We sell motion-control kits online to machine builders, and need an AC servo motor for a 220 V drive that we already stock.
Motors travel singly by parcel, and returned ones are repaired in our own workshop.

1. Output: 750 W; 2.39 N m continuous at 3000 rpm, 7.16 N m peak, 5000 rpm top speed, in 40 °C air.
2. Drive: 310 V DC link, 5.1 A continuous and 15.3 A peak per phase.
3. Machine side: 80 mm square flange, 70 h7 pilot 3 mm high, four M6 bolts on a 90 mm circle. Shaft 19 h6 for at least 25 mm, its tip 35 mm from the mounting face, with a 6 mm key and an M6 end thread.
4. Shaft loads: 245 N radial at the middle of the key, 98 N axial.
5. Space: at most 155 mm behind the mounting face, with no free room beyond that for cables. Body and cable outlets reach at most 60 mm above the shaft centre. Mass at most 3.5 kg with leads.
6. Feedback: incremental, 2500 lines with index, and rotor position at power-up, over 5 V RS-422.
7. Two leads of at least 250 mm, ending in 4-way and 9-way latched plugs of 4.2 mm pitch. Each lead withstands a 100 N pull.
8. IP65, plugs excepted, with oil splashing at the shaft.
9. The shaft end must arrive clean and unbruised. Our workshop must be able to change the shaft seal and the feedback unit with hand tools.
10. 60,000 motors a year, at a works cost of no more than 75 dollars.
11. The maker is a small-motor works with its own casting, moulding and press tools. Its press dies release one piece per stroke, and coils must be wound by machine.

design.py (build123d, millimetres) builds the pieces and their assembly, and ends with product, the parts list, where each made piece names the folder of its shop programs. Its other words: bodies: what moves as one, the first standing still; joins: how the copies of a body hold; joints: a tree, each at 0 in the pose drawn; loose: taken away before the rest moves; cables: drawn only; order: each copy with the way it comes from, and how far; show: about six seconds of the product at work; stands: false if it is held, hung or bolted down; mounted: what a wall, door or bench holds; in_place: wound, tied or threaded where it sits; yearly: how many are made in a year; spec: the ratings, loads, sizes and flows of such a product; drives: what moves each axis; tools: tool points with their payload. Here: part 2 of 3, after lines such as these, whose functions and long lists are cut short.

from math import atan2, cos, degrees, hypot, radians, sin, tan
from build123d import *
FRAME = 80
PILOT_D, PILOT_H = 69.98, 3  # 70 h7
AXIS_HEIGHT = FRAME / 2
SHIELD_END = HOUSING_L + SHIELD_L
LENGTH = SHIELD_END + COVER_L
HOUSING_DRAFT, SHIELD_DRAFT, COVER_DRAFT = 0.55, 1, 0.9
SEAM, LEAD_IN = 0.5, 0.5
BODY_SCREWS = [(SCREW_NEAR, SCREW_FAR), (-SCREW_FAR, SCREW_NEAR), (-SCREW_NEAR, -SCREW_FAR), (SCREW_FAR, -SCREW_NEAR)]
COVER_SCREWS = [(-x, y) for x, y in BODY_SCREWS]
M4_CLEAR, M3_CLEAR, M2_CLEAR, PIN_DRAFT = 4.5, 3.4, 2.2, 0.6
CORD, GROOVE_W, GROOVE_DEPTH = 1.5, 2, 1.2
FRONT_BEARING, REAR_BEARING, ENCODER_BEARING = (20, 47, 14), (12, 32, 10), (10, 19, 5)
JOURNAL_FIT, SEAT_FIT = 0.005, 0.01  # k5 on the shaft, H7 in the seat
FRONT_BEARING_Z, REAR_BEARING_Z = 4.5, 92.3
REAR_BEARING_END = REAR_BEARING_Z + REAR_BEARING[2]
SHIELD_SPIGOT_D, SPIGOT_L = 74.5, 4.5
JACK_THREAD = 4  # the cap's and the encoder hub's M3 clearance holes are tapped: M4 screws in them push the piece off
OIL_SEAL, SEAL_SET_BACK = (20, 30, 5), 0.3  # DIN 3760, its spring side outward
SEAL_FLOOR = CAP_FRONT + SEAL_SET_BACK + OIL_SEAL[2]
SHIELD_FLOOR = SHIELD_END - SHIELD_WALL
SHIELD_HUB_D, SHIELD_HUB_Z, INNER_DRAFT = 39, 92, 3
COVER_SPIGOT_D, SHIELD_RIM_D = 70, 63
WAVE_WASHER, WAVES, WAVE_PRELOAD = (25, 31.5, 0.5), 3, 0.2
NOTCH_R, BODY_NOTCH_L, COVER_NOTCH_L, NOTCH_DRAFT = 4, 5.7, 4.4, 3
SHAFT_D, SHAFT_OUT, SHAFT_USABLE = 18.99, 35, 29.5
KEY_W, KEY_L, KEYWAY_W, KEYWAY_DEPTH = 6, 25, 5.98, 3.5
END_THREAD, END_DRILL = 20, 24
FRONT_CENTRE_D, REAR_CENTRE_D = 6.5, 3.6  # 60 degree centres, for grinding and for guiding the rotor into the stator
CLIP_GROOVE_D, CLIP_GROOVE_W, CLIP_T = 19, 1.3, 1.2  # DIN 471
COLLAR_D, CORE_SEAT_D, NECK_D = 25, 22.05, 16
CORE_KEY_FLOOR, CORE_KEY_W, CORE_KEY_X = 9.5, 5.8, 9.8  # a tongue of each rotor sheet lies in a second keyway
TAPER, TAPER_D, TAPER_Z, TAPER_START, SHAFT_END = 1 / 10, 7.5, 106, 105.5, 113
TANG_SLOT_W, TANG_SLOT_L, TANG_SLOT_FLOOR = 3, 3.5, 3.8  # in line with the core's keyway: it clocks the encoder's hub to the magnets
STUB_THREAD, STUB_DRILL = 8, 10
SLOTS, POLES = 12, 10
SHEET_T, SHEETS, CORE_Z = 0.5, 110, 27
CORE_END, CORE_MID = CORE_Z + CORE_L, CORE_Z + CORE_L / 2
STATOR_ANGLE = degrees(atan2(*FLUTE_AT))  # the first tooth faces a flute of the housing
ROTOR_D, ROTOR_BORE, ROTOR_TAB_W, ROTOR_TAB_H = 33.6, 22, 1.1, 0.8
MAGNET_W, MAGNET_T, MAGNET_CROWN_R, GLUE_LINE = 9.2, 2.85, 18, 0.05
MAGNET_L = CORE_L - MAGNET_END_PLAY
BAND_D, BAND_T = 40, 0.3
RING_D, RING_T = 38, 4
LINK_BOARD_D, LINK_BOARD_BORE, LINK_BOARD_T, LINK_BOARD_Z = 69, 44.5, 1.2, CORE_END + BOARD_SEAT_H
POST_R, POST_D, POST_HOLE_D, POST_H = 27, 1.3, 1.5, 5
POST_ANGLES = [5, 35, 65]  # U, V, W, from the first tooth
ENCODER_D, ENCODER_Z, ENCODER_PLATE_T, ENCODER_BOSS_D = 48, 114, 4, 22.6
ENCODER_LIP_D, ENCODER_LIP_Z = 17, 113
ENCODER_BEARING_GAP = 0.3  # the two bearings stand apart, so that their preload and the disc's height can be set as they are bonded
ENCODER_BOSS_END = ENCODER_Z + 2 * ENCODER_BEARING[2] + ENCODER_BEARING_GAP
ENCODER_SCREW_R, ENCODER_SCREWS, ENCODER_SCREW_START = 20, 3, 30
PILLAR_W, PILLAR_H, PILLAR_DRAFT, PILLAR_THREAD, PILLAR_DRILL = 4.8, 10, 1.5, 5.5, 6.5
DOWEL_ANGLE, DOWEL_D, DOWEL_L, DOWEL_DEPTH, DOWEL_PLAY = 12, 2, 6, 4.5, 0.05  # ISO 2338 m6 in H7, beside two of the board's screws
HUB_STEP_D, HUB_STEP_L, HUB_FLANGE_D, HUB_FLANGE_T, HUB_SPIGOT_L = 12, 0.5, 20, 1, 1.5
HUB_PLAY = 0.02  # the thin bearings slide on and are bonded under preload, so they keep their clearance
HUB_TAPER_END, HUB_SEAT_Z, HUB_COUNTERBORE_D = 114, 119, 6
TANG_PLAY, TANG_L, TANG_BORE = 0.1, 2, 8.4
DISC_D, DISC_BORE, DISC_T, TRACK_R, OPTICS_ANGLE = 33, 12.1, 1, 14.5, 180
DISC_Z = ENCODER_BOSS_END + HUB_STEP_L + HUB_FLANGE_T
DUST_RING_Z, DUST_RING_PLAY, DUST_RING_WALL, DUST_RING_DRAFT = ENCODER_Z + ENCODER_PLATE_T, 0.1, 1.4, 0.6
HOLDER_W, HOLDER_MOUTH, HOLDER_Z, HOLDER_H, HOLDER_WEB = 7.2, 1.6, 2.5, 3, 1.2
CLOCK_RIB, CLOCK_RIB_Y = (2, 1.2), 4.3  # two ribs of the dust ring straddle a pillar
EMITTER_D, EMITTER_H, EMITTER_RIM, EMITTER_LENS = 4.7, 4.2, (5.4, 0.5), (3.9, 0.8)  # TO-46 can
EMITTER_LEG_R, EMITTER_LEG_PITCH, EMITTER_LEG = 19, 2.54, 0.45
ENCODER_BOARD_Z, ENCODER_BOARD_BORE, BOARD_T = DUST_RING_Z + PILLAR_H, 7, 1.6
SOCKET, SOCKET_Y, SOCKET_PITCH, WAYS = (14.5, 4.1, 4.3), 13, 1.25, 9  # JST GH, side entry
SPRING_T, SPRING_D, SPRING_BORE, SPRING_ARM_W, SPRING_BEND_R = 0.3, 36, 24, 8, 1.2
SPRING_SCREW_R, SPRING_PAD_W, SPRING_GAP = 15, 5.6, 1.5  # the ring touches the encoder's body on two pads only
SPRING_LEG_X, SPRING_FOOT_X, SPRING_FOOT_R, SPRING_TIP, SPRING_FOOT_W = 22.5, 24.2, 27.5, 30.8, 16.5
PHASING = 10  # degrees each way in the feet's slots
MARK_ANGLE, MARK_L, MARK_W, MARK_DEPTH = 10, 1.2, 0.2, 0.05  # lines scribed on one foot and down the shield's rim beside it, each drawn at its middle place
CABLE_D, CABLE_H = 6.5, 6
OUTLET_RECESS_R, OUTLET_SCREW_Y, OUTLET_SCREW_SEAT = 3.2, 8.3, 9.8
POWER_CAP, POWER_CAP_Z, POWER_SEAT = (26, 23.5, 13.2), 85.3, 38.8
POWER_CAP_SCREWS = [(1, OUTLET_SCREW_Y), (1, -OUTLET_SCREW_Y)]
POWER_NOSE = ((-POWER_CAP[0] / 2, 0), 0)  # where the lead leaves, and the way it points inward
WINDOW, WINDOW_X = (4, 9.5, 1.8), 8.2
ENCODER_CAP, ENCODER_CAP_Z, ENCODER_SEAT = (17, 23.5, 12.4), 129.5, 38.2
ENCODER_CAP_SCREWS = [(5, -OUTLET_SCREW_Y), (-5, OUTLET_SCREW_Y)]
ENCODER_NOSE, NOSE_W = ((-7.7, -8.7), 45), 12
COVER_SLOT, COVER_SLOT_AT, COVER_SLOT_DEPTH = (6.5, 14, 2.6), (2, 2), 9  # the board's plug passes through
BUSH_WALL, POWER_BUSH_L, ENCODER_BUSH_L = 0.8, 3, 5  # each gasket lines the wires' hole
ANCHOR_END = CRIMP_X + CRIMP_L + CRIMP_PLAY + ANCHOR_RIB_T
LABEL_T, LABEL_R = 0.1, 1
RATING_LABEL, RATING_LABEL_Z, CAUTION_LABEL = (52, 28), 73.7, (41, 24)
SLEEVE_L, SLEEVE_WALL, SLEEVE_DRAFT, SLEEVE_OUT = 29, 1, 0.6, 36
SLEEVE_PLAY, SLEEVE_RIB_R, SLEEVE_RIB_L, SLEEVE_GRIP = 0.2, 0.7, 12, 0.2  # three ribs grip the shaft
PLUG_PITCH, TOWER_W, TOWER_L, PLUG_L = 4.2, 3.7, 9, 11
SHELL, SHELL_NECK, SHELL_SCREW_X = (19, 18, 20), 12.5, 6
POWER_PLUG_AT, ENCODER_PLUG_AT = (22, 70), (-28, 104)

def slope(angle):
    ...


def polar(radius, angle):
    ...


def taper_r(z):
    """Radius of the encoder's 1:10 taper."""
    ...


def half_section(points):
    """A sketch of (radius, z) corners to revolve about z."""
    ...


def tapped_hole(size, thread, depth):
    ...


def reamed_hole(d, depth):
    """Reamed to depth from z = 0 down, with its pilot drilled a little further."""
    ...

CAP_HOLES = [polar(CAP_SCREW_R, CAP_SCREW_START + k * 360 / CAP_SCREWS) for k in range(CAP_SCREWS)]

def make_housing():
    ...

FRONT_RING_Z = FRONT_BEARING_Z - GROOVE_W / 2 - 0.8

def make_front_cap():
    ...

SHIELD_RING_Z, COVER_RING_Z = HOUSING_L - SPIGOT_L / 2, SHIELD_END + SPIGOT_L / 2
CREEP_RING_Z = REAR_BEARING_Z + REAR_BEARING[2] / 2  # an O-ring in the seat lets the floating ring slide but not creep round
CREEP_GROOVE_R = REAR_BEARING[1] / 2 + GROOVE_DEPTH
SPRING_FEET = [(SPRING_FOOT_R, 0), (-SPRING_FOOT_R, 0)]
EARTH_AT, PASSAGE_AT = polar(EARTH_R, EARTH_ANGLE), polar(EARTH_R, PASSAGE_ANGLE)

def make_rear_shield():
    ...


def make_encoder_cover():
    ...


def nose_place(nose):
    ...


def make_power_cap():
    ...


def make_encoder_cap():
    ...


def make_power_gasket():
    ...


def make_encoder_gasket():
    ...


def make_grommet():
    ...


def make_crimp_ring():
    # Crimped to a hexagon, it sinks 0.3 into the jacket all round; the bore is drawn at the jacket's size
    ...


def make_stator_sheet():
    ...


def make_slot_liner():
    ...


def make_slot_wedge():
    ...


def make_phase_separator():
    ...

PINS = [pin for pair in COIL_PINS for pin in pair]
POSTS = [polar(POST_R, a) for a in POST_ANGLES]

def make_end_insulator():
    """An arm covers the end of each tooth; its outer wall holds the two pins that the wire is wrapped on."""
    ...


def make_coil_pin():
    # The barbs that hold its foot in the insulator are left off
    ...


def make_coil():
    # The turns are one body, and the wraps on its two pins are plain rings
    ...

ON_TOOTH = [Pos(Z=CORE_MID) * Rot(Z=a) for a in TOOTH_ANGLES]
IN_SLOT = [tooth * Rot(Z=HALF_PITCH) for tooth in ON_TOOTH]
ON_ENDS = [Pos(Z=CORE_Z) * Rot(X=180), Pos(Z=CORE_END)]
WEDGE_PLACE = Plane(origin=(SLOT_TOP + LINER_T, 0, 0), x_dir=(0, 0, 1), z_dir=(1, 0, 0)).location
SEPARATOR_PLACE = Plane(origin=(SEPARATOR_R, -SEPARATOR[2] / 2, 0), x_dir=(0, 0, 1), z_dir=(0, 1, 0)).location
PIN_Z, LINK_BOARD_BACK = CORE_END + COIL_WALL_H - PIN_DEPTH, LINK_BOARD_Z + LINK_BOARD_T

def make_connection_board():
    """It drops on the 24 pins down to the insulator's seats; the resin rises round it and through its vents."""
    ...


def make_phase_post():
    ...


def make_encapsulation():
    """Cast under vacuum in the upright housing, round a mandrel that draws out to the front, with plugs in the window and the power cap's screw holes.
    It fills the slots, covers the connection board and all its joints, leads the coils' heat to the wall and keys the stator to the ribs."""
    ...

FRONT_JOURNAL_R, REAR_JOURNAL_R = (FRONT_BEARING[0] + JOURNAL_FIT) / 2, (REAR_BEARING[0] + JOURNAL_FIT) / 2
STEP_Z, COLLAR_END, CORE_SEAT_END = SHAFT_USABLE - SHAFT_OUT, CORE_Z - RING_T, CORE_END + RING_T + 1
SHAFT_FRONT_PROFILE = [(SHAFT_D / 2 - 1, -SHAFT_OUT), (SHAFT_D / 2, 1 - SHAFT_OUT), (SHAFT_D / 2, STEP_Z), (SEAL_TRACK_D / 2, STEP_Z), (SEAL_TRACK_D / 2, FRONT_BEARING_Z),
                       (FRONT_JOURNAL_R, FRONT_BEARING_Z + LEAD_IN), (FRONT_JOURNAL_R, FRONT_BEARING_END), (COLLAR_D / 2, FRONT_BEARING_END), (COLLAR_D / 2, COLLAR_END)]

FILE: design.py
SHAFT_REAR_PROFILE = [(COLLAR_D / 2, COLLAR_END), (CORE_SEAT_D / 2, COLLAR_END), (CORE_SEAT_D / 2, CORE_SEAT_END - 1), (CORE_SEAT_D / 2 - LEAD_IN, CORE_SEAT_END), (NECK_D / 2, CORE_SEAT_END),
                      (NECK_D / 2, REAR_BEARING_Z), (REAR_JOURNAL_R, REAR_BEARING_Z), (REAR_JOURNAL_R, TAPER_START - LEAD_IN), (REAR_JOURNAL_R - LEAD_IN, TAPER_START),
                      (taper_r(TAPER_START), TAPER_START), (taper_r(SHAFT_END - LEAD_IN), SHAFT_END - LEAD_IN), (taper_r(SHAFT_END) - LEAD_IN, SHAFT_END)]
KEY_FLOOR = SHAFT_D / 2 - KEYWAY_DEPTH


def centre_depth(mouth):
    return mouth / 2 / slope(30)


def make_shaft():
    with BuildPart() as shaft:
        revolve(half_section([(0, centre_depth(FRONT_CENTRE_D) - SHAFT_OUT), (FRONT_CENTRE_D / 2, -SHAFT_OUT), *SHAFT_FRONT_PROFILE,
                              *SHAFT_REAR_PROFILE[1:], (REAR_CENTRE_D / 2, SHAFT_END), (0, SHAFT_END - centre_depth(REAR_CENTRE_D))]), Axis.Z)
        with BuildSketch(Plane.XY.offset(FRONT_BEARING_Z)):
            Circle(COLLAR_D / 2)
            Circle(CLIP_GROOVE_D / 2, mode=Mode.SUBTRACT)
        extrude(amount=-CLIP_GROOVE_W, mode=Mode.SUBTRACT)
        with BuildSketch(Plane.YZ.offset(KEY_FLOOR)):
            with Locations((0, -SHAFT_OUT)):
                SlotOverall(2 * KEY_L, KEYWAY_W, rotation=90)
        extrude(amount=KEY_W, mode=Mode.SUBTRACT)
        with BuildSketch(Plane.YZ.offset(CORE_KEY_FLOOR)):
            with Locations((0, CORE_SEAT_END)):
                SlotCenterToCenter(2 * (CORE_SEAT_END - CORE_Z), KEYWAY_W, rotation=90)
        extrude(amount=KEY_W, mode=Mode.SUBTRACT)
        with BuildSketch(Plane.YZ.offset(TANG_SLOT_FLOOR)):
            with Locations((0, TAPER_START)):
                SlotOverall(2 * TANG_SLOT_L, TANG_SLOT_W, rotation=90)
        extrude(amount=KEY_W, mode=Mode.SUBTRACT)
        with Locations((0, 0, -SHAFT_OUT)):
            add(tapped_hole(6, END_THREAD, END_DRILL), rotation=(180, 0, 0), mode=Mode.SUBTRACT)
        with Locations((0, 0, SHAFT_END)):
            add(tapped_hole(3, STUB_THREAD, STUB_DRILL), mode=Mode.SUBTRACT)
    return shaft.part


def make_rotor_sheet():
    # It fits in the stator sheet's centre, to be blanked from the same strip; the shop's dies free one piece a stroke, so it has a narrow strip of its own
    with BuildPart() as sheet:
        with BuildSketch():
            Circle(ROTOR_D / 2)
            with PolarLocations(ROTOR_D / 2, POLES, 180 / POLES):
                RectangleRounded(2 * ROTOR_TAB_H, ROTOR_TAB_W, SHEET_T / 2)
            Circle(ROTOR_BORE / 2, mode=Mode.SUBTRACT)
            with Locations((CORE_KEY_X, 0)):
                RectangleRounded(KEY_W / 2, CORE_KEY_W, SHEET_T / 2, align=(Align.MIN, Align.CENTER))
        extrude(amount=SHEET_T)
    return sheet.part


def make_magnet():
    crown = ROTOR_D / 2 + GLUE_LINE + MAGNET_T
    with BuildPart() as magnet:
        with BuildSketch():
            with Locations((crown - MAGNET_CROWN_R, 0)):
                Circle(MAGNET_CROWN_R)
            Rectangle(crown + 1, MAGNET_W, align=(Align.MIN, Align.CENTER), mode=Mode.INTERSECT)
            Circle(ROTOR_D / 2 + GLUE_LINE, mode=Mode.SUBTRACT)
        extrude(amount=MAGNET_L)
    return magnet.part


def ring(bore, outside, width, edge=0):
    with BuildPart() as part:
        with BuildSketch():
            Circle(outside / 2)
            Circle(bore / 2, mode=Mode.SUBTRACT)
        extrude(amount=width)
        if edge:
            chamfer(part.edges().filter_by(GeomType.CIRCLE), edge)
    return part.part


def make_banding():
    return ring(BAND_D - 2 * BAND_T, BAND_D, MAGNET_L)


def make_balance_ring():
    return ring(ROTOR_BORE, RING_D, RING_T, LEAD_IN)


def make_key():
    with BuildPart() as key:
        with BuildSketch(Plane.YZ):
            SlotOverall(2 * KEY_L, KEY_W, rotation=90)
        extrude(amount=KEY_W)
        split(bisect_by=Plane.XY)
        chamfer(key.faces().sort_by(Axis.X)[-1].edges(), 0.3)
    return key.part


def sleeve_outline(offset):
    with BuildSketch() as sketch:
        Circle(SHAFT_D / 2 + offset)
        with Locations((KEY_FLOOR + KEY_W / 2, 0)):
            Rectangle(KEY_W + 2 * offset, KEY_W + 2 * offset)
        if offset > SLEEVE_PLAY:
            fillet(sketch.vertices().filter_by_position(Axis.X, KEY_FLOOR, FRAME), offset)
    return sketch.sketch


def sleeve_room():
    with BuildPart() as room:
        extrude(sleeve_outline(SLEEVE_PLAY), SLEEVE_L, taper=-SLEEVE_DRAFT)
        with BuildSketch():
            with PolarLocations(SHAFT_D / 2 - SLEEVE_GRIP + SLEEVE_RIB_R, 3, 60):
                Circle(SLEEVE_RIB_R)
        extrude(amount=SLEEVE_RIB_L, taper=SLEEVE_DRAFT, mode=Mode.SUBTRACT)
    return room.part


def make_shaft_sleeve():
    with BuildPart() as sleeve:
        extrude(sleeve_outline(SLEEVE_PLAY + SLEEVE_WALL).moved(Location((0, 0, -SLEEVE_WALL))), SLEEVE_L + SLEEVE_WALL, taper=-SLEEVE_DRAFT)
        fillet(sleeve.faces().sort_by(Axis.Z)[0].edges(), SLEEVE_WALL * 0.8)
        add(sleeve_room(), mode=Mode.SUBTRACT)
    return sleeve.part


# Encoder

ENCODER_SEAT_R = (ENCODER_BEARING[1] + SEAT_FIT) / 2
ENCODER_BODY_FRONT = [(ENCODER_LIP_D / 2, ENCODER_LIP_Z), (ENCODER_BOSS_D / 2 - LEAD_IN, ENCODER_LIP_Z), (ENCODER_BOSS_D / 2, ENCODER_Z), (ENCODER_D / 2, ENCODER_Z)]
ENCODER_BODY_REAR = [(ENCODER_D / 2 - 0.2, DUST_RING_Z), (ENCODER_BOSS_D / 2 + 0.3, DUST_RING_Z), (ENCODER_BOSS_D / 2, ENCODER_BOSS_END)]
ENCODER_BODY_BORE = [(ENCODER_SEAT_R + 0.3, ENCODER_BOSS_END), (ENCODER_SEAT_R, ENCODER_BOSS_END - 0.3), (ENCODER_SEAT_R, ENCODER_Z), (ENCODER_LIP_D / 2, ENCODER_Z)]
PILLAR_ANGLES = [ENCODER_SCREW_START + k * 360 / ENCODER_SCREWS for k in range(ENCODER_SCREWS)]
DOWEL_ANGLES = [PILLAR_ANGLES[1] - DOWEL_ANGLE, PILLAR_ANGLES[2] + DOWEL_ANGLE]
BOARD_SCREWS, DOWELS = ([polar(ENCODER_SCREW_R, a) for a in angles] for angles in (PILLAR_ANGLES, DOWEL_ANGLES))
SPRING_SCREWS = [(0, SPRING_SCREW_R), (0, -SPRING_SCREW_R)]
SPRING_TOP = ENCODER_Z - SPRING_GAP


def encoder_pillars(height):
    """Three pillars carry the board, metal on laminate; two are wider, for a dowel each."""
    with BuildPart() as pillars:
        with BuildSketch(Plane.XY.offset(DUST_RING_Z)):
            with Locations(BOARD_SCREWS[0]):
                Circle(PILLAR_W / 2)
            for screw, dowel in zip(BOARD_SCREWS[1:], DOWELS):
                SlotCenterPoint((Vector(screw) + Vector(dowel)) / 2, dowel, PILLAR_W)
        extrude(amount=height, taper=PILLAR_DRAFT)
    return pillars.part


def spring_pads():
    with BuildPart() as pads:
        with BuildSketch(Plane.XY.offset(ENCODER_Z)):
            SlotCenterToCenter(2 * SPRING_SCREW_R, SPRING_PAD_W, rotation=90)
            Circle(ENCODER_BOSS_D / 2 - 1, mode=Mode.SUBTRACT)
        extrude(amount=-SPRING_GAP, taper=INNER_DRAFT)
    return pads.part


def make_encoder_body():
    with BuildPart() as body:
        revolve(half_section(ENCODER_BODY_FRONT + ENCODER_BODY_REAR + ENCODER_BODY_BORE), Axis.Z)
        add([encoder_pillars(PILLAR_H), spring_pads()])
        with Locations([(x, y, ENCODER_BOARD_Z) for x, y in BOARD_SCREWS]):
            add(tapped_hole(2, PILLAR_THREAD, PILLAR_DRILL), mode=Mode.SUBTRACT)
        with Locations([(x, y, ENCODER_BOARD_Z) for x, y in DOWELS]):
            add(reamed_hole(DOWEL_D, DOWEL_DEPTH), mode=Mode.SUBTRACT)
        with Locations([(x, y, DUST_RING_Z) for x, y in SPRING_SCREWS]):
            Hole(2.5 / 2, ENCODER_PLATE_T + SPRING_GAP)
    return body.part


HUB_R, HUB_END_Z, TANG_Z = (ENCODER_BEARING[0] - HUB_PLAY) / 2, DISC_Z + HUB_SPIGOT_L, TAPER_Z - TANG_L
HUB_OUTSIDE = [(HUB_R - 0.3, TANG_Z), (HUB_R, TANG_Z + LEAD_IN), (HUB_R, ENCODER_BOSS_END), (HUB_STEP_D / 2, ENCODER_BOSS_END), (HUB_STEP_D / 2, DISC_Z - HUB_FLANGE_T), (HUB_FLANGE_D / 2, DISC_Z - HUB_FLANGE_T)]
HUB_DISC_SEAT = [(HUB_FLANGE_D / 2, DISC_Z), (HUB_STEP_D / 2, DISC_Z), (HUB_STEP_D / 2, HUB_END_Z - 0.3), (HUB_STEP_D / 2 - 0.3, HUB_END_Z)]
HUB_TAPER = [(JACK_THREAD / 2, HUB_TAPER_END), (taper_r(HUB_TAPER_END), HUB_TAPER_END), (taper_r(TAPER_Z + LEAD_IN), TAPER_Z + LEAD_IN), (TANG_BORE / 2, TAPER_Z), (TANG_BORE / 2, TANG_Z)]
TANG_W = TANG_SLOT_W - TANG_PLAY


def make_encoder_hub():
    """Its taper lies ahead of the bearings. A tang on its nose enters the shaft's slot, and the disc is bonded with its index in line with that tang."""
    with BuildPart() as hub:
        revolve(half_section([*HUB_OUTSIDE, *HUB_DISC_SEAT, (HUB_COUNTERBORE_D / 2, HUB_END_Z), (HUB_COUNTERBORE_D / 2, HUB_SEAT_Z), (JACK_THREAD / 2, HUB_SEAT_Z), *HUB_TAPER]), Axis.Z)
        with BuildSketch(Plane.XY.offset(TANG_Z)):
            Circle(HUB_STEP_D / 2)
            Rectangle(HUB_STEP_D, TANG_W, align=(Align.MIN, Align.CENTER), mode=Mode.SUBTRACT)
        extrude(amount=TANG_L, mode=Mode.SUBTRACT)
    return hub.part


def make_code_disc():
    return ring(DISC_BORE, DISC_D, DISC_T)


def make_dust_ring():
    """The wall round the disc, with the holder for the emitter. The pillars centre it, and it carries no load."""
    height = PILLAR_H - DUST_RING_PLAY
    lean, inner = height * slope(DUST_RING_DRAFT), ENCODER_D / 2 - DUST_RING_WALL
    with BuildPart() as dust_ring:
        revolve(half_section([(inner - lean, 0), (ENCODER_D / 2, 0), (ENCODER_D / 2 - lean, height), (inner, height)]), Axis.Z)
        with BuildSketch(Plane.XY.rotated((0, 0, PILLAR_ANGLES[0]))):
            with Locations((inner + 0.3, CLOCK_RIB_Y), (inner + 0.3, -CLOCK_RIB_Y)):
                Rectangle(*CLOCK_RIB, align=(Align.MAX, Align.CENTER))
        extrude(amount=HOLDER_H)
        with BuildSketch(Plane.XY.offset(HOLDER_Z).rotated((0, 0, OPTICS_ANGLE))):
            with Locations((TRACK_R - HOLDER_MOUTH, 0)):
                Rectangle(HOLDER_MOUTH + HOLDER_W / 2, HOLDER_W, align=(Align.MIN, Align.CENTER))
                with GridLocations(0, HOLDER_W - HOLDER_WEB, 1, 2):
                    Rectangle(inner - TRACK_R + HOLDER_MOUTH + 0.1, HOLDER_WEB, align=(Align.MIN, Align.CENTER))
            with Locations((TRACK_R, 0)):
                Circle(EMITTER_D / 2 + GLUE_LINE, mode=Mode.SUBTRACT)
        extrude(amount=HOLDER_H)
    return dust_ring.part


def make_emitter():
    """A point source behind a collimating lens, its rim's face at z = 0, its legs formed back to reach the board."""
    reach, tip, can_h = EMITTER_LEG_R - TRACK_R, PILLAR_H - HOLDER_Z + BOARD_T + 0.5, EMITTER_H - EMITTER_LENS[1]
    with BuildPart() as emitter:
        with BuildSketch(Plane.XZ):
            with BuildLine():
                rim_r, lens_r = EMITTER_RIM[0] / 2, EMITTER_LENS[0] / 2
                Polyline((0, EMITTER_H), (0, -EMITTER_RIM[1]), (rim_r, -EMITTER_RIM[1]), (rim_r, 0), (EMITTER_D / 2, 0), (EMITTER_D / 2, can_h), (lens_r, can_h))
                TangentArc((0, EMITTER_H), (lens_r, can_h), tangent=(1, 0))
            make_face()
        revolve(axis=Axis.Z)
        for side in (1, -1):
            with BuildSketch(Plane.XZ.offset(side * EMITTER_LEG_PITCH / 2)):
                with BuildLine():
                    FilletPolyline((0, -0.2), (0, -1.5), (reach, -1.5), (reach, tip), radius=0.5)
                trace(line_width=EMITTER_LEG)
            extrude(amount=EMITTER_LEG / 2, both=True)
    return emitter.part


EMITTER_LEGS = [tuple((Rot(Z=OPTICS_ANGLE) * Pos(EMITTER_LEG_R, side * EMITTER_LEG_PITCH / 2)).position)[:2] for side in (1, -1)]


def make_encoder_board():
    with BuildPart() as board:
        with BuildSketch():
            Circle(ENCODER_D / 2)
            Circle(ENCODER_BOARD_BORE / 2, mode=Mode.SUBTRACT)
            for holes, d in ((BOARD_SCREWS, M2_CLEAR), (DOWELS, DOWEL_D + DOWEL_PLAY), (EMITTER_LEGS, 0.9)):
                with Locations(holes):
                    Circle(d / 2, mode=Mode.SUBTRACT)
        extrude(amount=BOARD_T)
    return board.part


def make_board_socket():
    width, depth, height = SOCKET
    with BuildPart() as socket:
        Box(width, depth, height, align=(Align.CENTER, Align.CENTER, Align.MIN))
        with Locations((0, 1, height / 2)):
            Box(width - 2, depth, height - 1.4, mode=Mode.SUBTRACT)
        with Locations((0, depth / 2 - 1, height)):
            Box(3.2, 1.4, height / 2, align=(Align.CENTER, Align.MAX, Align.CENTER), mode=Mode.SUBTRACT)
    return socket.part


def make_board_plug():
    width, depth, height = SOCKET
    with BuildPart() as plug:
        with Locations((0, 1 - depth / 2, height / 2)):
            Box(width - 2, depth + 1.5, height - 1.4, align=(Align.CENTER, Align.MIN, Align.CENTER))
        with Locations((0, depth / 2, height - 0.7)):
            Box(5, 2.5, 1.2, align=(Align.CENTER, Align.MIN, Align.MIN))
        with BuildSketch(Plane.YZ):
            with Locations((depth / 2 - 1.05, height - 0.7)):
                Polygon((0, 0), (0, 0.5), (-1.2, 0), align=None)
        extrude(amount=1.5, both=True)
    return plug.part


SPRING_RISE = SPRING_TOP - SHIELD_END - SPRING_T


def spring_outline(stretch=0):
    """As seen along the shaft; in the flat, the feet lie further out by stretch."""
    with BuildSketch() as foot:
        with Locations((SPRING_FOOT_X, 0)):
            Rectangle(SPRING_TIP, SPRING_FOOT_W, align=(Align.MIN, Align.CENTER))
        Circle(SPRING_TIP, mode=Mode.INTERSECT)
        fillet(foot.vertices(), 1)
        SlotArc(Edge.make_circle(SPRING_FOOT_R, start_angle=-PHASING, end_angle=PHASING), M3_CLEAR, mode=Mode.SUBTRACT)
    with BuildSketch() as sketch:
        Circle(SPRING_D / 2)
        Rectangle(2 * (SPRING_FOOT_X + stretch), SPRING_ARM_W)
        fillet([v for v in sketch.vertices() if abs(Vector(v).length - SPRING_D / 2) < 0.01 and abs(v.Y) > 1], 2)
        Circle(SPRING_BORE / 2, mode=Mode.SUBTRACT)
        with Locations(SPRING_SCREWS):
            Circle(2.7 / 2, mode=Mode.SUBTRACT)
        with Locations(Pos(stretch, 0), Rot(Z=180) * Pos(stretch, 0)):
            add(foot.sketch)
    return sketch.sketch


def make_encoder_spring():
    """A free ring on two cranked legs: it holds the encoder's body from turning, and follows the shaft with about 10 N/mm along it and 150 to 300 N/mm across."""
    top, foot = SPRING_RISE + SPRING_T / 2, SPRING_T / 2
    with BuildPart() as spring:
        with BuildSketch(Plane.XZ):
            with BuildLine():
                FilletPolyline((-SPRING_TIP - 1, foot), (-SPRING_LEG_X, foot), (-SPRING_LEG_X, top), (SPRING_LEG_X, top), (SPRING_LEG_X, foot), (SPRING_TIP + 1, foot), radius=SPRING_BEND_R + SPRING_T / 2)
            trace(line_width=SPRING_T)
        extrude(amount=SPRING_D / 2 + 1, both=True)
        extrude(spring_outline(), 2 * top, both=True, mode=Mode.INTERSECT)
        with Locations(Rot(Z=MARK_ANGLE) * Pos(SPRING_TIP, 0, SPRING_T)):
            Box(2 * MARK_L, MARK_W, 2 * MARK_DEPTH, mode=Mode.SUBTRACT)
    return spring.part



def label(size):
    with BuildPart() as film:
        with BuildSketch():
            RectangleRounded(*size, LABEL_R)
        extrude(amount=LABEL_T)
    return film.part


def make_rating_label():
    return label(RATING_LABEL)


def make_caution_label():
    return label(CAUTION_LABEL)


# Standard parts

def bearing_ring(size, outer):
    bore, outside, width = size
    gap_r, track, edge = bore / 2 + (outside - bore) * 0.16, (outside - bore) * 0.025, 0.3
    play = 0.03 * outer
    race = [(gap_r + play, 0), (gap_r + play, width / 3 + play), (gap_r - track + play, width / 3 + play), (gap_r - track + play, 2 * width / 3 - play), (gap_r + play, 2 * width / 3 - play), (gap_r + play, width)]
    r, inward = (outside / 2, -edge) if outer else (bore / 2, edge)
    with BuildPart() as part:
        revolve(half_section([*race, (r + inward, width), (r, width - edge), (r, edge), (r + inward, 0)]), Axis.Z)
    return part.part


def o_ring(spigot):
    with BuildPart() as part:
        Torus(spigot / 2 - GROOVE_DEPTH / 2 - 0.15, CORD / 2)
    return part.part


def make_creep_ring():
    with BuildPart() as part:
        Torus(CREEP_GROOVE_R - GROOVE_DEPTH / 2, CORD / 2)
    return part.part


def make_dowel():
    with BuildPart() as dowel:
        Cylinder(DOWEL_D / 2, DOWEL_L, align=(Align.CENTER, Align.CENTER, Align.MIN))
        chamfer(dowel.edges().filter_by(GeomType.CIRCLE), DOWEL_D / 10)
    return dowel.part


def make_oil_seal():
    """Its closed back is at z = 0; lip and garter spring face +z."""
    bore, outside, width = OIL_SEAL[0] / 2, OIL_SEAL[1] / 2, OIL_SEAL[2]
    with BuildPart() as seal:
        revolve(half_section([(bore + 0.6, 0), (outside + 0.1, 0), (outside + 0.1, width), (outside - 1.2, width), (outside - 1.2, 1.2), (bore + 1.6, 1.2),
                              (bore + 1.6, 2.8), (bore + 2.4, 3.2), (bore + 2.4, 4.4), (bore + 0.6, 4.4), (bore - 0.2, 3.5), (bore + 0.6, 2)]), Axis.Z)
    return seal.part


def make_circlip():
    with BuildPart() as clip:
        with BuildSketch():
            with Locations((-0.5, 0)):
                Circle(CLIP_GROOVE_D / 2 + 2.1)
            with Locations((CLIP_GROOVE_D / 2 + 1.8, 0)):
                RectangleRounded(4.4, 9, 1.5)
                with GridLocations(0, 5.2, 1, 2):
                    Circle(1, mode=Mode.SUBTRACT)
                Rectangle(8, 1.6, mode=Mode.SUBTRACT)
            Circle(CLIP_GROOVE_D / 2, mode=Mode.SUBTRACT)
        extrude(amount=CLIP_T)
    return clip.part


def make_wave_washer():
    # It stands 2.8 high when free and presses with 125 N in its gap of 2, more than the rated thrust; it is drawn WAVE_PRELOAD higher than the gap
    bore, outside, t = WAVE_WASHER
    rise, steps = SHIELD_FLOOR - REAR_BEARING_END + WAVE_PRELOAD - t, 8 * WAVES
    with BuildPart() as washer:
        for half in (0, 1):
            for k in range(half * steps // 2, (half + 1) * steps // 2 + 1):
                angle = k * 360 / steps
                with BuildSketch(Plane.XZ.rotated((0, 0, angle))):
                    with Locations(((bore + outside) / 4, (t + rise * (1 + cos(radians(WAVES * angle)))) / 2)):
                        Rectangle((outside - bore) / 2, t)
            loft(ruled=True)
    return washer.part


def socket_screw(size, length, head_d, key):
    with BuildPart() as screw:
        Cylinder(head_d / 2, size, align=(Align.CENTER, Align.CENTER, Align.MIN))
        chamfer(screw.edges().sort_by(Axis.Z)[-1], size / 10)
        Cylinder(size / 2, length, align=(Align.CENTER, Align.CENTER, Align.MAX))
        chamfer(screw.edges().sort_by(Axis.Z)[0], size / 10)
        with BuildSketch(Plane.XY.offset(size)):
            RegularPolygon(key / 2, 6, major_radius=False)
        extrude(amount=-0.55 * size, mode=Mode.SUBTRACT)
    return screw.part


def pan_screw(size, length, head_d, head_h):
    with BuildPart() as screw:
        Cylinder(head_d / 2, head_h, align=(Align.CENTER, Align.CENTER, Align.MIN))
        fillet(screw.edges().sort_by(Axis.Z)[-1], 0.55 * head_h)
        Cylinder(size / 2, length, align=(Align.CENTER, Align.CENTER, Align.MAX))
        chamfer(screw.edges().sort_by(Axis.Z)[0], size / 10)
        with BuildSketch(Plane.XY.offset(head_h)):
            for turn in (0, 90):
                Rectangle(size, size / 4, rotation=turn)
        extrude(amount=-0.6 * head_h, mode=Mode.SUBTRACT)
    return screw.part


def countersunk_screw(size, length, head_d, key):
    with BuildPart() as screw:
        revolve(half_section([(0, 0), (head_d / 2, 0), (size / 2, (size - head_d) / 2), (size / 2, 0.3 - length), (size / 2 - 0.3, -length), (0, -length)]), Axis.Z)
        with BuildSketch():
            RegularPolygon(key / 2, 6, major_radius=False)
        extrude(amount=-1.3, mode=Mode.SUBTRACT)
    return screw.part


LUG_T, LUG_L, LUG_BARREL_D, LUG_ANGLE = 0.8, 9.5, 3.2, 40
LOCK_WASHER = (3.2, 6, 0.4)  # DIN 6798 A


def make_lock_washer():
    bore, outside, t = LOCK_WASHER
    with BuildPart() as washer:
        with BuildSketch():
            Circle(outside / 2)
            with PolarLocations(outside / 2, 9):
                Rectangle(1.4, 0.4, mode=Mode.SUBTRACT)
            Circle(bore / 2, mode=Mode.SUBTRACT)
        extrude(amount=t)
    return washer.part


def make_earth_lug():
    with BuildPart() as lug:
        with BuildSketch():
            Circle(2.75)
            Rectangle(LUG_L, 2, align=(Align.MIN, Align.CENTER))
            Circle(1.6, mode=Mode.SUBTRACT)
        extrude(amount=LUG_T)
        with BuildSketch(Plane.YZ.offset(LUG_L)):
            with Locations((0, LUG_BARREL_D / 2)):
                Circle(LUG_BARREL_D / 2)
                Circle(0.9, mode=Mode.SUBTRACT)
        extrude(amount=-5)
    return lug.part


def plug(ways):
    """A latching plug of ways x ways contacts: wires enter at x = 0, the latch is on top."""
    width = ways * PLUG_PITCH + 1.4
    with BuildPart() as housing:
        Box(PLUG_L, width, width, align=(Align.MIN, Align.CENTER, Align.CENTER))
        with BuildSketch(Plane.YZ.offset(PLUG_L)):
            with GridLocations(PLUG_PITCH, PLUG_PITCH, ways, ways):
                RectangleRounded(TOWER_W, TOWER_W, 0.5)
                Circle(1.1, mode=Mode.SUBTRACT)
        extrude(amount=TOWER_L)
        with BuildSketch(Plane.XZ):
            with Locations((0, width / 2)):
                Polygon((8, 0), (9.5, 0), (9.5, 1.8), (15, 1.8), (15, 0.6), (17.5, 1.4), (17.5, 3), (2, 3), (2, 1.8), (8, 1.8), align=None)
        extrude(amount=1.7, both=True)
    return housing.part


def make_power_plug():
    return plug(2)


def make_encoder_plug():
    """Nine ways, with its back shell and the shell's two-screw cable clamp."""
    width, height, length = SHELL
    with BuildPart() as whole:
        with BuildSketch(Plane.XY):
            Polygon((0, -SHELL_NECK / 2), (8, -SHELL_NECK / 2), (14, -height / 2), (length, -height / 2), (length, height / 2), (14, height / 2), (8, SHELL_NECK / 2), (0, SHELL_NECK / 2), align=None)
        extrude(amount=width / 2, both=True)
        with Locations((length, 0, 0)):
            add(plug(3))
        with BuildSketch(Plane.XZ):
            with Locations((4, SHELL_SCREW_X), (4, -SHELL_SCREW_X)):
                Circle(2.3)
        extrude(amount=SHELL_NECK / 2 + 1.2, both=True)
        with BuildSketch(Plane.YZ):
            Circle(CABLE_D / 2)
        extrude(amount=8, mode=Mode.SUBTRACT)
    return whole.part


# Places
MOTOR = Plane(origin=(0, 0, AXIS_HEIGHT), x_dir=(0, 1, 0), z_dir=(1, 0, 0)).location
STATOR = MOTOR * Rot(Z=STATOR_ANGLE)
POWER_OUTLET = Location((POWER_CAP_Z, 0, AXIS_HEIGHT + POWER_SEAT))
ENCODER_OUTLET = Location((ENCODER_CAP_Z, 0, AXIS_HEIGHT + ENCODER_SEAT))
FORWARD = Rot(X=180)
SHEET_PLACES = [Pos(Z=CORE_Z + k * SHEET_T) for k in range(SHEETS)]
ENCODER_BEARING_PLACES = [MOTOR * Pos(Z=ENCODER_Z + k * (ENCODER_BEARING[2] + ENCODER_BEARING_GAP)) for k in range(2)]
BOARD_BACK = ENCODER_BOARD_Z + BOARD_T
LUG_PLACE = MOTOR * Pos(*EARTH_AT, SHIELD_END) * Rot(Z=LUG_ANGLE)
POWER_MOUTH, ENCODER_MOUTH = POWER_OUTLET * nose_place(POWER_NOSE), ENCODER_OUTLET * nose_place(ENCODER_NOSE)
LABEL_PLACE = Location((RATING_LABEL_Z, RATING_LABEL_Z * slope(HOUSING_DRAFT) - FRAME / 2, AXIS_HEIGHT), HOUSING_DRAFT) * Rot(X=90)
POWER_PLUG_PLACE = Location((*POWER_PLUG_AT, PLUG_PITCH + 0.7))
ENCODER_PLUG_PLACE = Location((*ENCODER_PLUG_AT, SHELL[0] / 2))

if __name__ == "__main__":
    stator_sheet, rotor_sheet, insulator, liner = make_stator_sheet(), make_rotor_sheet(), make_end_insulator(), make_slot_liner()
    coil, coil_pin, wedge, separator, post = make_coil(), make_coil_pin(), make_slot_wedge(), make_phase_separator(), make_phase_post()
    magnet, balance_ring, grommet, crimp_ring, dowel = make_magnet(), make_balance_ring(), make_grommet(), make_crimp_ring(), make_dowel()
    encoder_inner, encoder_outer = bearing_ring(ENCODER_BEARING, False), bearing_ring(ENCODER_BEARING, True)
    body_screw, cover_screw, hub_screw = socket_screw(4, 16, 7, 3), socket_screw(4, 40, 7, 3), socket_screw(3, 12, 5.5, 2.5)
    outlet_screw, short_screw = pan_screw(3, 14, 5.6, 2.4), pan_screw(3, 6, 5.6, 2.4)
    spring_screw, board_screw, cap_screw = pan_screw(2.5, 5, 5, 2.1), pan_screw(2, 6, 4, 1.6), countersunk_screw(3, 10, 6.72, 2)
    assembly = Compound(children=[
        MOTOR * make_housing(),  # Housing-1

        MOTOR * make_front_cap(),  # Front cap-1
        MOTOR * make_rear_shield(),  # Rear shield-1
        MOTOR * make_encoder_cover(),  # Encoder cover-1
        *[MOTOR * Pos(x, y, -PILOT_H) * FORWARD * cap_screw for x, y in CAP_HOLES],  # Cap screw
        *[MOTOR * Pos(x, y, SHIELD_END) * body_screw for x, y in BODY_SCREWS],  # Body screw
        *[MOTOR * Pos(x, y, LENGTH - COVER_NOTCH_L) * cover_screw for x, y in COVER_SCREWS],  # Cover screw
        MOTOR * Pos(Z=FRONT_RING_Z) * o_ring(FRONT_BEARING[1]),  # Cap O-ring-1
        MOTOR * Pos(Z=SHIELD_RING_Z) * o_ring(SHIELD_SPIGOT_D),  # Shield O-ring-1
        MOTOR * Pos(Z=COVER_RING_Z) * o_ring(COVER_SPIGOT_D),  # Cover O-ring-1
        MOTOR * Pos(Z=CREEP_RING_Z) * make_creep_ring(),  # Bearing O-ring-1
        MOTOR * Pos(Z=SEAL_FLOOR) * FORWARD * make_oil_seal(),  # Oil seal-1
        *[STATOR * place * stator_sheet for place in SHEET_PLACES],  # Stator sheet
        *[STATOR * place * insulator for place in ON_ENDS],  # End insulator
        *[STATOR * place * liner for place in IN_SLOT],  # Slot liner
        *[STATOR * Pos(x, y, PIN_Z) * coil_pin for x, y in PINS],  # Coil pin
        *[STATOR * place * coil for place in ON_TOOTH],  # Stator coil
        *[STATOR * place * WEDGE_PLACE * wedge for place in IN_SLOT],  # Slot wedge
        *[STATOR * place * SEPARATOR_PLACE * separator for place in IN_SLOT],  # Phase separator
        STATOR * Pos(Z=LINK_BOARD_Z) * make_connection_board(),  # Connection board-1
        *[STATOR * Pos(x, y, LINK_BOARD_BACK) * post for x, y in POSTS],  # Phase post
        MOTOR * make_encapsulation(),  # Encapsulation-1
        MOTOR * make_shaft(),  # Shaft-1
        *[MOTOR * place * rotor_sheet for place in SHEET_PLACES],  # Rotor sheet
        *[MOTOR * Pos(Z=CORE_Z) * Rot(Z=k * 360 / POLES) * magnet for k in range(POLES)],  # Rotor magnet
        MOTOR * Pos(Z=CORE_Z) * make_banding(),  # Banding-1
        *[MOTOR * Pos(Z=z) * balance_ring for z in (COLLAR_END, CORE_END)],  # Balance ring
        MOTOR * Pos(KEY_FLOOR, 0, -SHAFT_OUT) * make_key(),  # Key-1
        MOTOR * Pos(Z=-SLEEVE_OUT) * make_shaft_sleeve(),  # Shaft sleeve-1
        MOTOR * Pos(Z=FRONT_BEARING_Z) * bearing_ring(FRONT_BEARING, False),  # Front bearing inner-1
        MOTOR * Pos(Z=FRONT_BEARING_Z) * bearing_ring(FRONT_BEARING, True),  # Front bearing outer-1
        MOTOR * Pos(Z=FRONT_BEARING_Z - CLIP_T) * make_circlip(),  # Circlip-1
        MOTOR * Pos(Z=REAR_BEARING_Z) * bearing_ring(REAR_BEARING, False),  # Rear bearing inner-1
        MOTOR * Pos(Z=REAR_BEARING_Z) * bearing_ring(REAR_BEARING, True),  # Rear bearing outer-1
        MOTOR * Pos(Z=REAR_BEARING_END - WAVE_PRELOAD / 2) * make_wave_washer(),  # Wave washer-1
        LUG_PLACE * make_earth_lug(),  # Earth lug-1
        LUG_PLACE * Pos(Z=LUG_T) * make_lock_washer(),  # Lock washer-1
        LUG_PLACE * Pos(Z=LUG_T + LOCK_WASHER[2]) * short_screw,  # Earth screw-1
        MOTOR * make_encoder_body(),  # Encoder body-1
        *[place * encoder_inner for place in ENCODER_BEARING_PLACES],  # Encoder bearing inner
        *[place * encoder_outer for place in ENCODER_BEARING_PLACES],  # Encoder bearing outer
        MOTOR * make_encoder_hub(),  # Encoder hub-1
        MOTOR * Pos(Z=HUB_SEAT_Z) * hub_screw,  # Hub screw-1
        MOTOR * Pos(Z=DISC_Z) * make_code_disc(),  # Code disc-1
        MOTOR * Pos(Z=DUST_RING_Z) * make_dust_ring(),  # Dust ring-1
        MOTOR * Rot(Z=OPTICS_ANGLE) * Pos(TRACK_R, 0, DUST_RING_Z + HOLDER_Z) * make_emitter(),  # Emitter-1
        *[MOTOR * Pos(x, y, ENCODER_BOARD_Z - DOWEL_DEPTH) * dowel for x, y in DOWELS],  # Board dowel
        MOTOR * Pos(Z=ENCODER_BOARD_Z) * make_encoder_board(),  # Encoder board-1
        *[MOTOR * Pos(x, y, BOARD_BACK) * board_screw for x, y in BOARD_SCREWS],  # Board screw
        MOTOR * Pos(0, SOCKET_Y, BOARD_BACK) * make_board_socket(),  # Board socket-1
        MOTOR * Pos(0, SOCKET_Y, BOARD_BACK) * make_board_plug(),  # Board plug-1
        MOTOR * Pos(Z=SHIELD_END) * make_encoder_spring(),  # Encoder spring-1
        *[MOTOR * Pos(x, y, SPRING_TOP - SPRING_T) * FORWARD * spring_screw for x, y in SPRING_SCREWS],  # Spring screw
        *[MOTOR * Pos(x, y, SHIELD_END + SPRING_T) * short_screw for x, y in SPRING_FEET],  # Foot screw
        POWER_OUTLET * make_power_gasket(),  # Power gasket-1
        POWER_OUTLET * make_power_cap(),  # Power cap-1
        ENCODER_OUTLET * make_encoder_gasket(),  # Encoder gasket-1
        ENCODER_OUTLET * make_encoder_cap(),  # Encoder cap-1
        *[mouth * grommet for mouth in (POWER_MOUTH, ENCODER_MOUTH)],  # Grommet
        *[mouth * crimp_ring for mouth in (POWER_MOUTH, ENCODER_MOUTH)],  # Crimp ring
        *[outlet * Pos(x, y, OUTLET_SCREW_SEAT) * outlet_screw for outlet, screws in ((POWER_OUTLET, POWER_CAP_SCREWS), (ENCODER_OUTLET, ENCODER_CAP_SCREWS)) for x, y in screws],  # Outlet screw
        POWER_PLUG_PLACE * make_power_plug(),  # Power plug-1
        ENCODER_PLUG_PLACE * make_encoder_plug(),  # Encoder plug-1
        LABEL_PLACE * make_rating_label(),  # Rating label-1
        MOTOR * Pos(Z=LENGTH) * make_caution_label(),  # Caution label-1
    ])


def copies(name, count):
    return [f"{name}-{k + 1}" for k in range(count)]


def spot(place, *point):
    return [round(v, 2) for v in (place * Pos(*point)).position]


def way(place, *direction):
    return [round(v, 3) for v in Vector((place * Pos(*direction)).position - place.position).normalized()]


def lead(d, finish, stations):
    """A cable through (place, point, direction) stations."""
    return {"d": d, "finish": finish, "through": [["frame", spot(place, *point), way(place, *direction)] for place, point, direction in stations]}


def put(names, side, travel):
    return {"put": [names] if isinstance(names, str) else names, "from": side, "travel": travel}


def stack(sheets):
    return [put(sheet, REAR, 5) for sheet in sheets]


def made(folder, material, finish, **more):
    return {"folder": folder, "material": material, "finish": finish, **more}


def bought(name, material, finish, grams, **more):
    return {"bought": name, "material": material, "finish": finish, "grams": grams, **more}


REAR, FRONT, ABOVE = [1, 0, 0], [-1, 0, 0], [0, 0, 1]
PAINT, BLACK, JACKET = "#1d1d20 paint", "#19191b plastic", "#262628 rubber"
TABLE = Location()
JACKET_END, FAN_L = ANCHOR_END + 1.5, 10
CORE_D, SIGNAL_D, CORE_PITCH = 1.7, 0.9, 1.8
WINDOW_Z, POST_WIRE_Z = POWER_CAP_Z + WINDOW_X, LINK_BOARD_BACK + POST_H - 0.5 - CORE_D / 2
HAIRPIN = [(31, 127, (0, 0, -1)), (32.5, 120, (0, 0, -1)), (29.25, 116.7, (0, -1, 0)), (26, 120, (0, 0, 1)), (26, 128.5, (0, 0, 1))]
EARTH_WAY = [((*PASSAGE_AT, SHIELD_FLOOR), (0, 0, 1)), ((*PASSAGE_AT, SHIELD_END), (0, 0, 1)), ((0, 28, 112.8), (-1, 0.2, 0))]  # a loose arch: the earth is the last core to come taut
POWER_ARCH = [((46, 0, 90.5), (-1, 0, 0.25)), ((2, 0, 100), (-1, 0, 0.14)), ((-46, 10, 102), (-1, 0.75, -0.08)), ((-60, 31, 98), (-0.2, 1, -0.4)),
              ((-47, 58, 74), (0.7, 0.5, -1)), ((-32, 68, 38), (0.3, 0.1, -1))]
ENCODER_ARCH = [((102.5, -20.5, 92), (-1, -0.2, 0.53)), ((72.5, -18.5, 99), (-1, 0.1, 0.33)), ((27.5, -4, 106), (-1, 0.65, -0.07)), ((-28, 15.5, 92), (-1, 0.36, -0.65)),
                ((-49, 36, 65), (-0.3, 0.65, -1)), ((-61, 66, 31), (-0.3, 1, -0.9))]


def power_core(finish, across, pin, inside):
    """One core of the power lead: from the jacket to its terminal in the motor, and from the jacket to its contact in the plug."""
    start = (POWER_MOUTH, (JACKET_END, across * 0.8, CABLE_H), (1, 0, 0))
    bend = (POWER_OUTLET, (WINDOW_X - CABLE_H + 0.5, across, CABLE_H), (1, 0, 0))
    window = [(MOTOR, (across, y, WINDOW_Z), (0, -1, 0)) for y in (POWER_SEAT + 0.5, POWER_SEAT - POWER_BUSH_L)]
    return [lead(CORE_D, finish, [start, bend, *window, *inside]),
            lead(CORE_D, finish, [(POWER_PLUG_PLACE, (-FAN_L, pin[0] * 1.1, pin[1] * 1.1), (1, 0, 0)), (POWER_PLUG_PLACE, (0, pin[0] * PLUG_PITCH / 2, pin[1] * PLUG_PITCH / 2), (1, 0, 0))])]


def to_post(k):
    x, y = polar(POST_R, STATOR_ANGLE + POST_ANGLES[k])
    toward = Vector(x, -8).normalized()
    return [(MOTOR, (x - toward.X * POST_D / 2, y - toward.Y * POST_D / 2, POST_WIRE_Z), toward)]


def signal_wire(k, finish):
    """From the jacket to way k + 1 of the board's plug, by a hairpin of slack that lets the cover stand off while the plug is latched. Way 1 lies toward +x."""
    across, (column, row) = (WAYS // 2 - k) * SOCKET_PITCH, divmod(WAYS - 1 - k, 3)
    ribbon = (WAYS // 2 - k) * SIGNAL_D
    return lead(SIGNAL_D, finish, [(ENCODER_MOUTH, (JACKET_END, (column - 1) * 1.2, CABLE_H + (row - 1) * 1.1), (1, 0, 0)),
                                   (ENCODER_OUTLET, (COVER_SLOT_AT[0] + 1.2 * (1 - column) + 0.3, COVER_SLOT_AT[1] + 3 + (row - 1) * 1.1, 0), (0, 0, -1)),
                                   *[(MOTOR, (ribbon, y, z), direction) for y, z, direction in HAIRPIN],
                                   (MOTOR, (across, SOCKET_Y + SOCKET[1] / 2 + 2.5, BOARD_BACK + SOCKET[2] / 2), (0, -1, 0))])


STATORS, CORES, MAGNETS = copies("Stator sheet", SHEETS), copies("Rotor sheet", SHEETS), copies("Rotor magnet", POLES)
LINERS, COILS, WEDGES, SEPARATORS = (copies(name, SLOTS) for name in ("Slot liner", "Stator coil", "Slot wedge", "Phase separator"))
INSULATORS, TERMINALS = copies("End insulator", 2), copies("Coil pin", 2 * SLOTS)

product = {
    "name": "AC servo motor 750 W, 80 mm frame",
    "yearly": 60000,
    "pieces": {
        "Housing": made("housing", "aluminium A380", PAINT),
        "Front cap": made("front_cap", "aluminium A380", "aluminium"),
        "Rear shield": made("rear_shield", "aluminium A380", PAINT),
        "Encoder cover": made("encoder_cover", "aluminium A380", PAINT),
        "Power cap": made("power_cap", "PBT-GF30 V0", BLACK),
        "Encoder cap": made("encoder_cap", "PBT-GF30 V0", BLACK),
        "Power gasket": made("power_gasket", "rubber NBR", "black rubber"),
        "Encoder gasket": made("encoder_gasket", "rubber NBR", "black rubber"),
        "Grommet": made("grommet", "rubber NBR", "black rubber"),
        "Stator sheet": made("stator_sheet", "electrical steel M400-50A", "steel"),
        "End insulator": made("end_insulator", "PBT-GF30 V0", "#e8e0c8 plastic"),
        "Slot liner": made("slot_liner", "PET", "white plastic"),
        "Slot wedge": made("slot_wedge", "PET", "white plastic"),
        "Phase separator": made("phase_separator", "PET", "white plastic"),
        "Connection board": made("connection_board", "FR4", "green plastic"),
        "Shaft": made("shaft", "steel C45", "steel"),
        "Rotor sheet": made("rotor_sheet", "electrical steel M400-50A", "steel"),
        "Balance ring": made("balance_ring", "brass C360", "brass"),
        "Encoder body": made("encoder_body", "aluminium A380", "aluminium"),
        "Encoder hub": made("encoder_hub", "stainless steel 303", "stainless steel"),
        "Encoder spring": made("encoder_spring", "stainless spring steel 301", "stainless steel"),
        "Dust ring": made("dust_ring", "PBT-GF30 V0", BLACK),
        "Encoder board": made("encoder_board", "FR4", "green plastic"),
        "Rating label": made("rating_label", "PET", "#dcdce0 plastic"),
        "Caution label": made("caution_label", "PET", "#e6e6e0 plastic"),
        "Shaft sleeve": made("shaft_sleeve", "LDPE", "#1c9be0 plastic", flexible=True),
        # Coils, banding and resin are bought as wire, cord and liquid, and take their shape in the motor
        "Stator coil": bought("enamelled copper wire 0.85 mm, class F, 4.2 m wound on its tooth: 30 turns, 0.128 ohm, 5.1 A", "copper", "copper", 21),
        "Rotor magnet": bought("arc magnet NdFeB N42SH 54.5 x 9.2 x 2.85, nickel plated", "neodymium", "nickel", 10.8),
        "Banding": bought("aramid cord with epoxy, wound 0.3 thick", "aramid", "#d8b840 plastic", 2.8),
        "Encapsulation": bought("epoxy potting resin, filled, class F", "epoxy resin", "#b0703a plastic", 96),
        "Coil pin": bought("terminal pin 1 x 6.5 with barbed foot, tinned phosphor bronze", "phosphor bronze", "tin", 0.04),
        "Phase post": bought("turret solder terminal 1.3 x 5, tinned brass", "brass", "tin", 0.1),
        # The rotor's two bearings are sealed and have clearance C3; their names give only the size
        "Front bearing inner": {"bought": "BEARING 6204"},
        "Front bearing outer": {"bought": "BEARING 6204"},
        "Rear bearing inner": {"bought": "BEARING 6201"},
        "Rear bearing outer": {"bought": "BEARING 6201"},
        "Encoder bearing inner": {"bought": "BEARING 6800"},
        "Encoder bearing outer": {"bought": "BEARING 6800"},
        "Circlip": bought("circlip DIN 471 20 x 1.2", "spring steel", "blackened steel", 1.4, flexible=True),
        "Wave washer": bought("bearing preload washer 25 x 31.5 x 0.5, three waves, free height 2.8, 125 N at 2", "spring steel", "blackened steel", 1.1, flexible=True),
        "Oil seal": bought("shaft seal DIN 3760 A 20 x 30 x 5 with garter spring", "rubber NBR", "black rubber", 4),
        "Cap O-ring": {"bought": "ORING 44x1.5"},
        "Shield O-ring": {"bought": "ORING 71x1.5"},
        "Cover O-ring": {"bought": "ORING 67x1.5"},
        "Bearing O-ring": {"bought": "ORING 32x1.5"},
        "Key": bought("parallel key DIN 6885 6 x 6 x 25, one end round", "steel C45", "steel", 6.9),
        "Code disc": bought("glass code disc 33 x 12.1 x 1, 2500 lines, index and 10-pole tracks", "glass", "clear", 1.9),
        "Emitter": bought("collimated point-source encoder LED 850 nm 20 mA, TO-46 with lens, parallel beam 3.5 mm within 0.5 degree", "steel", "nickel", 0.3),
        "Board socket": bought("socket JST SM09B-GHS-TB, 9 ways", "PA6", "#efe8d0 plastic", 0.3),
        "Board plug": bought("plug JST GHR-09V-S, 9 ways, keyed and latched", "PA6", "#efe8d0 plastic", 0.2),
        "Power plug": bought("plug 2 x 2, 4.2 pitch, keyed and latched, 600 V 9 A", "PA6", BLACK, 3),
        "Encoder plug": bought("plug 3 x 3, 4.2 pitch, keyed and latched, with back shell and cable clamp", "PA6", BLACK, 11),
        "Crimp ring": bought("cable crimp ring 8 x 3 for a 6.5 jacket, hexagon crimped, holds 150 N", "brass", "tin", 0.5),
        "Earth lug": bought("ring terminal M3 for 0.75 mm2, tinned copper", "copper", "tin", 0.4),
        "Lock washer": bought("toothed lock washer DIN 6798 A M3, captive on its screw", "spring steel", "zinc steel", 0.05),
        "Body screw": {"bought": "ISO4762 M4x16", "finish": "blackened steel"},
        "Cover screw": {"bought": "ISO4762 M4x40", "finish": "blackened steel"},
        "Cap screw": {"bought": "ISO10642 M3x10"},
        "Outlet screw": {"bought": "ISO7045 M3x14", "finish": "blackened steel"},
        "Earth screw": {"bought": "ISO7045 M3x6"},
        "Foot screw": {"bought": "ISO7045 M3x6"},
        "Spring screw": {"bought": "ISO7045 M2.5x5"},
        "Board screw": {"bought": "ISO7045 M2x6"},
        "Board dowel": {"bought": "ISO2338 2x6"},
        "Hub screw": {"bought": "ISO4762 M3x12"},
    },
    "bodies": {
        "frame": ["Housing-1"],
        "rotor": ["Shaft-1", *CORES, *MAGNETS, "Banding-1", *copies("Balance ring", 2), "Key-1", "Circlip-1", "Front bearing inner-1", "Rear bearing inner-1",
                  *copies("Encoder bearing inner", 2), "Encoder hub-1", "Hub screw-1", "Code disc-1"],
        "sleeve": ["Shaft sleeve-1"],
    },
    "joins": [
        *[[a, b, "glue"] for sheets in (STATORS, CORES) for a, b in zip(sheets, sheets[1:])],
        *[[sheet, "Housing-1", "press"] for sheet in STATORS],  # a shrink fit: at 200 C the seat is 0.18 wider than the stack, which drops in
        *[[core, "Shaft-1", "press"] for core in CORES],
        *[[piece, "Encapsulation-1", "glue"] for piece in INSULATORS + LINERS + WEDGES + SEPARATORS],
        *[[pin, INSULATORS[1], "press"] for pin in TERMINALS],
        *[[pin, "Connection board-1", "solder"] for pin in TERMINALS],
        *[[COILS[k // 2], pin, "solder"] for k, pin in enumerate(TERMINALS)],
        *[[coil, INSULATORS[1], "linked"] for coil in COILS],
        *[[post, "Connection board-1", "solder"] for post in copies("Phase post", 3)],
        *[["Encapsulation-1", piece, "glue"] for piece in ("Housing-1", "Connection board-1")],
        *[[magnet, "Balance ring-1", "glue"] for magnet in MAGNETS],  # each is bonded to that ring and, between its tabs, to every sheet of the core; only the first is listed
        *[["Banding-1", magnet, "glue"] for magnet in MAGNETS],
        *[[piece, "Shaft-1", "press"] for piece in (*copies("Balance ring", 2), "Front bearing inner-1", "Rear bearing inner-1", "Key-1")],
        ["Circlip-1", "Shaft-1", "snap"],
        ["Oil seal-1", "Front cap-1", "press"],
        *[[inner, "Encoder hub-1", "glue"] for inner in copies("Encoder bearing inner", 2)],
        *[[outer, "Encoder body-1", "glue"] for outer in copies("Encoder bearing outer", 2)],
        ["Code disc-1", "Encoder hub-1", "glue"],
        *[[dowel, "Encoder body-1", "press"] for dowel in copies("Board dowel", 2)],
        ["Dust ring-1", "Encoder body-1", "glue"],
        ["Emitter-1", "Dust ring-1", "glue"],
        ["Emitter-1", "Encoder board-1", "solder"],
        ["Board socket-1", "Encoder board-1", "solder"],
        ["Board plug-1", "Board socket-1", "snap"],
        ["Rating label-1", "Housing-1", "glue"],
        ["Caution label-1", "Encoder cover-1", "glue"],
    ],
    "joints": [
        {"name": "shaft", "type": "hinge", "on": "frame", "moves": "rotor", "at": [0, 0, AXIS_HEIGHT], "axis": REAR},
        {"name": "shipping sleeve", "type": "slide", "on": "rotor", "moves": "sleeve", "at": [-SHAFT_OUT, 0, AXIS_HEIGHT], "axis": FRONT, "range": [0, SHAFT_OUT + 5], "loose": True},
    ],
    # All twelve coils and ten magnets drive the shaft; one of each is named
    "drives": [{"joint": "shaft", "by": ["Stator coil-1", "Rotor magnet-1"], "rated": 2.39, "peak": 7.16, "speed": 5000 * 6, "brake": False}],
    "tools": [{"on": "Shaft-1", "at": [-SHAFT_OUT, 0, AXIS_HEIGHT], "payload_kg": 25}],  # the shaft's rated radial load of 245 N
    # Power rail: the drive's three phases, 110 V rated from a 310 V link, 5.1 A rated and 15.3 A peak.
    #   Power plug pins 1 to 3, cores U red, V white, W black (0.75 mm2), phase posts, connection board, coil pins, four coils a phase, star point.
    # Earth: power plug pin 4, green-yellow core, through the shield's passage, lug on a bare seat of its rear face.
    # Encoder rail: 5 V, 0.2 A at most, from the drive; encoder plug, shielded lead, board plug, encoder board, which also feeds the emitter.
    #   Three RS-422 pairs return U, V, W at power-up and A, B, Z after it.
    #   Ways of both plugs: 1 red 5 V, 2 black 0 V, 3 and 4 blue A, 5 and 6 green B, 7 and 8 yellow Z, 9 grey shield.
    #   The detector and its RS-422 circuit still have to be chosen and laid out on the encoder board.
    # There is no brake or fan; overload trip and emergency stop are the drive's.
    "cables": [
        lead(CABLE_D, JACKET, [(POWER_MOUTH, (JACKET_END, 0, CABLE_H), FRONT), (POWER_MOUTH, (-1, 0, CABLE_H), FRONT), *[(TABLE, *station) for station in POWER_ARCH], (POWER_PLUG_PLACE, (-FAN_L, 0, 0), REAR)]),
        lead(CABLE_D, JACKET, [(ENCODER_MOUTH, (JACKET_END, 0, CABLE_H), FRONT), (ENCODER_MOUTH, (-1, 0, CABLE_H), FRONT), *[(TABLE, *station) for station in ENCODER_ARCH], (ENCODER_PLUG_PLACE, (0, 0, 0), REAR), (ENCODER_PLUG_PLACE, (8, 0, 0), REAR)]),
        *power_core("red plastic", 1.5 * CORE_PITCH, (-1, 1), to_post(0)),
        *power_core("white plastic", -0.5 * CORE_PITCH, (1, 1), to_post(1)),
        *power_core("black plastic", -1.5 * CORE_PITCH, (-1, -1), to_post(2)),
        *power_core("#7fb428 plastic", 0.5 * CORE_PITCH, (1, -1), [*[(MOTOR, *station) for station in EARTH_WAY], (LUG_PLACE, (LUG_L, 0, LUG_BARREL_D / 2), FRONT)]),
        *[signal_wire(k, f"{colour} plastic") for k, colour in enumerate(("red", "black", "blue", "#203a80", "green", "#1d5a28", "yellow", "#a09020", "grey"))],
    ],
    "order": [
        {"group": "stack", "steps": stack(STATORS)},
        {"group": "pinned insulator", "steps": [{"put": [INSULATORS[1]]}, put(TERMINALS, REAR, 8)]},
        {"group": "posted board", "steps": [{"put": ["Connection board-1"]}, put(copies("Phase post", 3), REAR, 5)]},
        {"group": "stator", "steps": [
            {"put": ["@stack"]},
            put(LINERS, REAR, 62),
            put(INSULATORS[0], FRONT, 8), put("@pinned insulator", REAR, 8),
            {"put": COILS, "in_place": "wound"},
            put(WEDGES, REAR, 68), put(SEPARATORS, REAR, 70),
            put("@posted board", REAR, 8)]},
        {"group": "rotor", "steps": [
            {"put": ["Shaft-1"]},
            put("Balance ring-1", REAR, 100),
            {"group": "core", "steps": stack(CORES)},
            put("@core", REAR, 95),
            *[put(magnet, way(MOTOR, *polar(1, k * 360 / POLES), 0), 8) for k, magnet in enumerate(MAGNETS)],
            put("Balance ring-2", REAR, 40),
            {"put": ["Banding-1"], "in_place": "wound"},
            put(["Rear bearing inner-1", "Rear bearing outer-1"], REAR, 30),
            put(["Front bearing inner-1", "Front bearing outer-1"], FRONT, 56),
            put("Circlip-1", FRONT, 42)]},
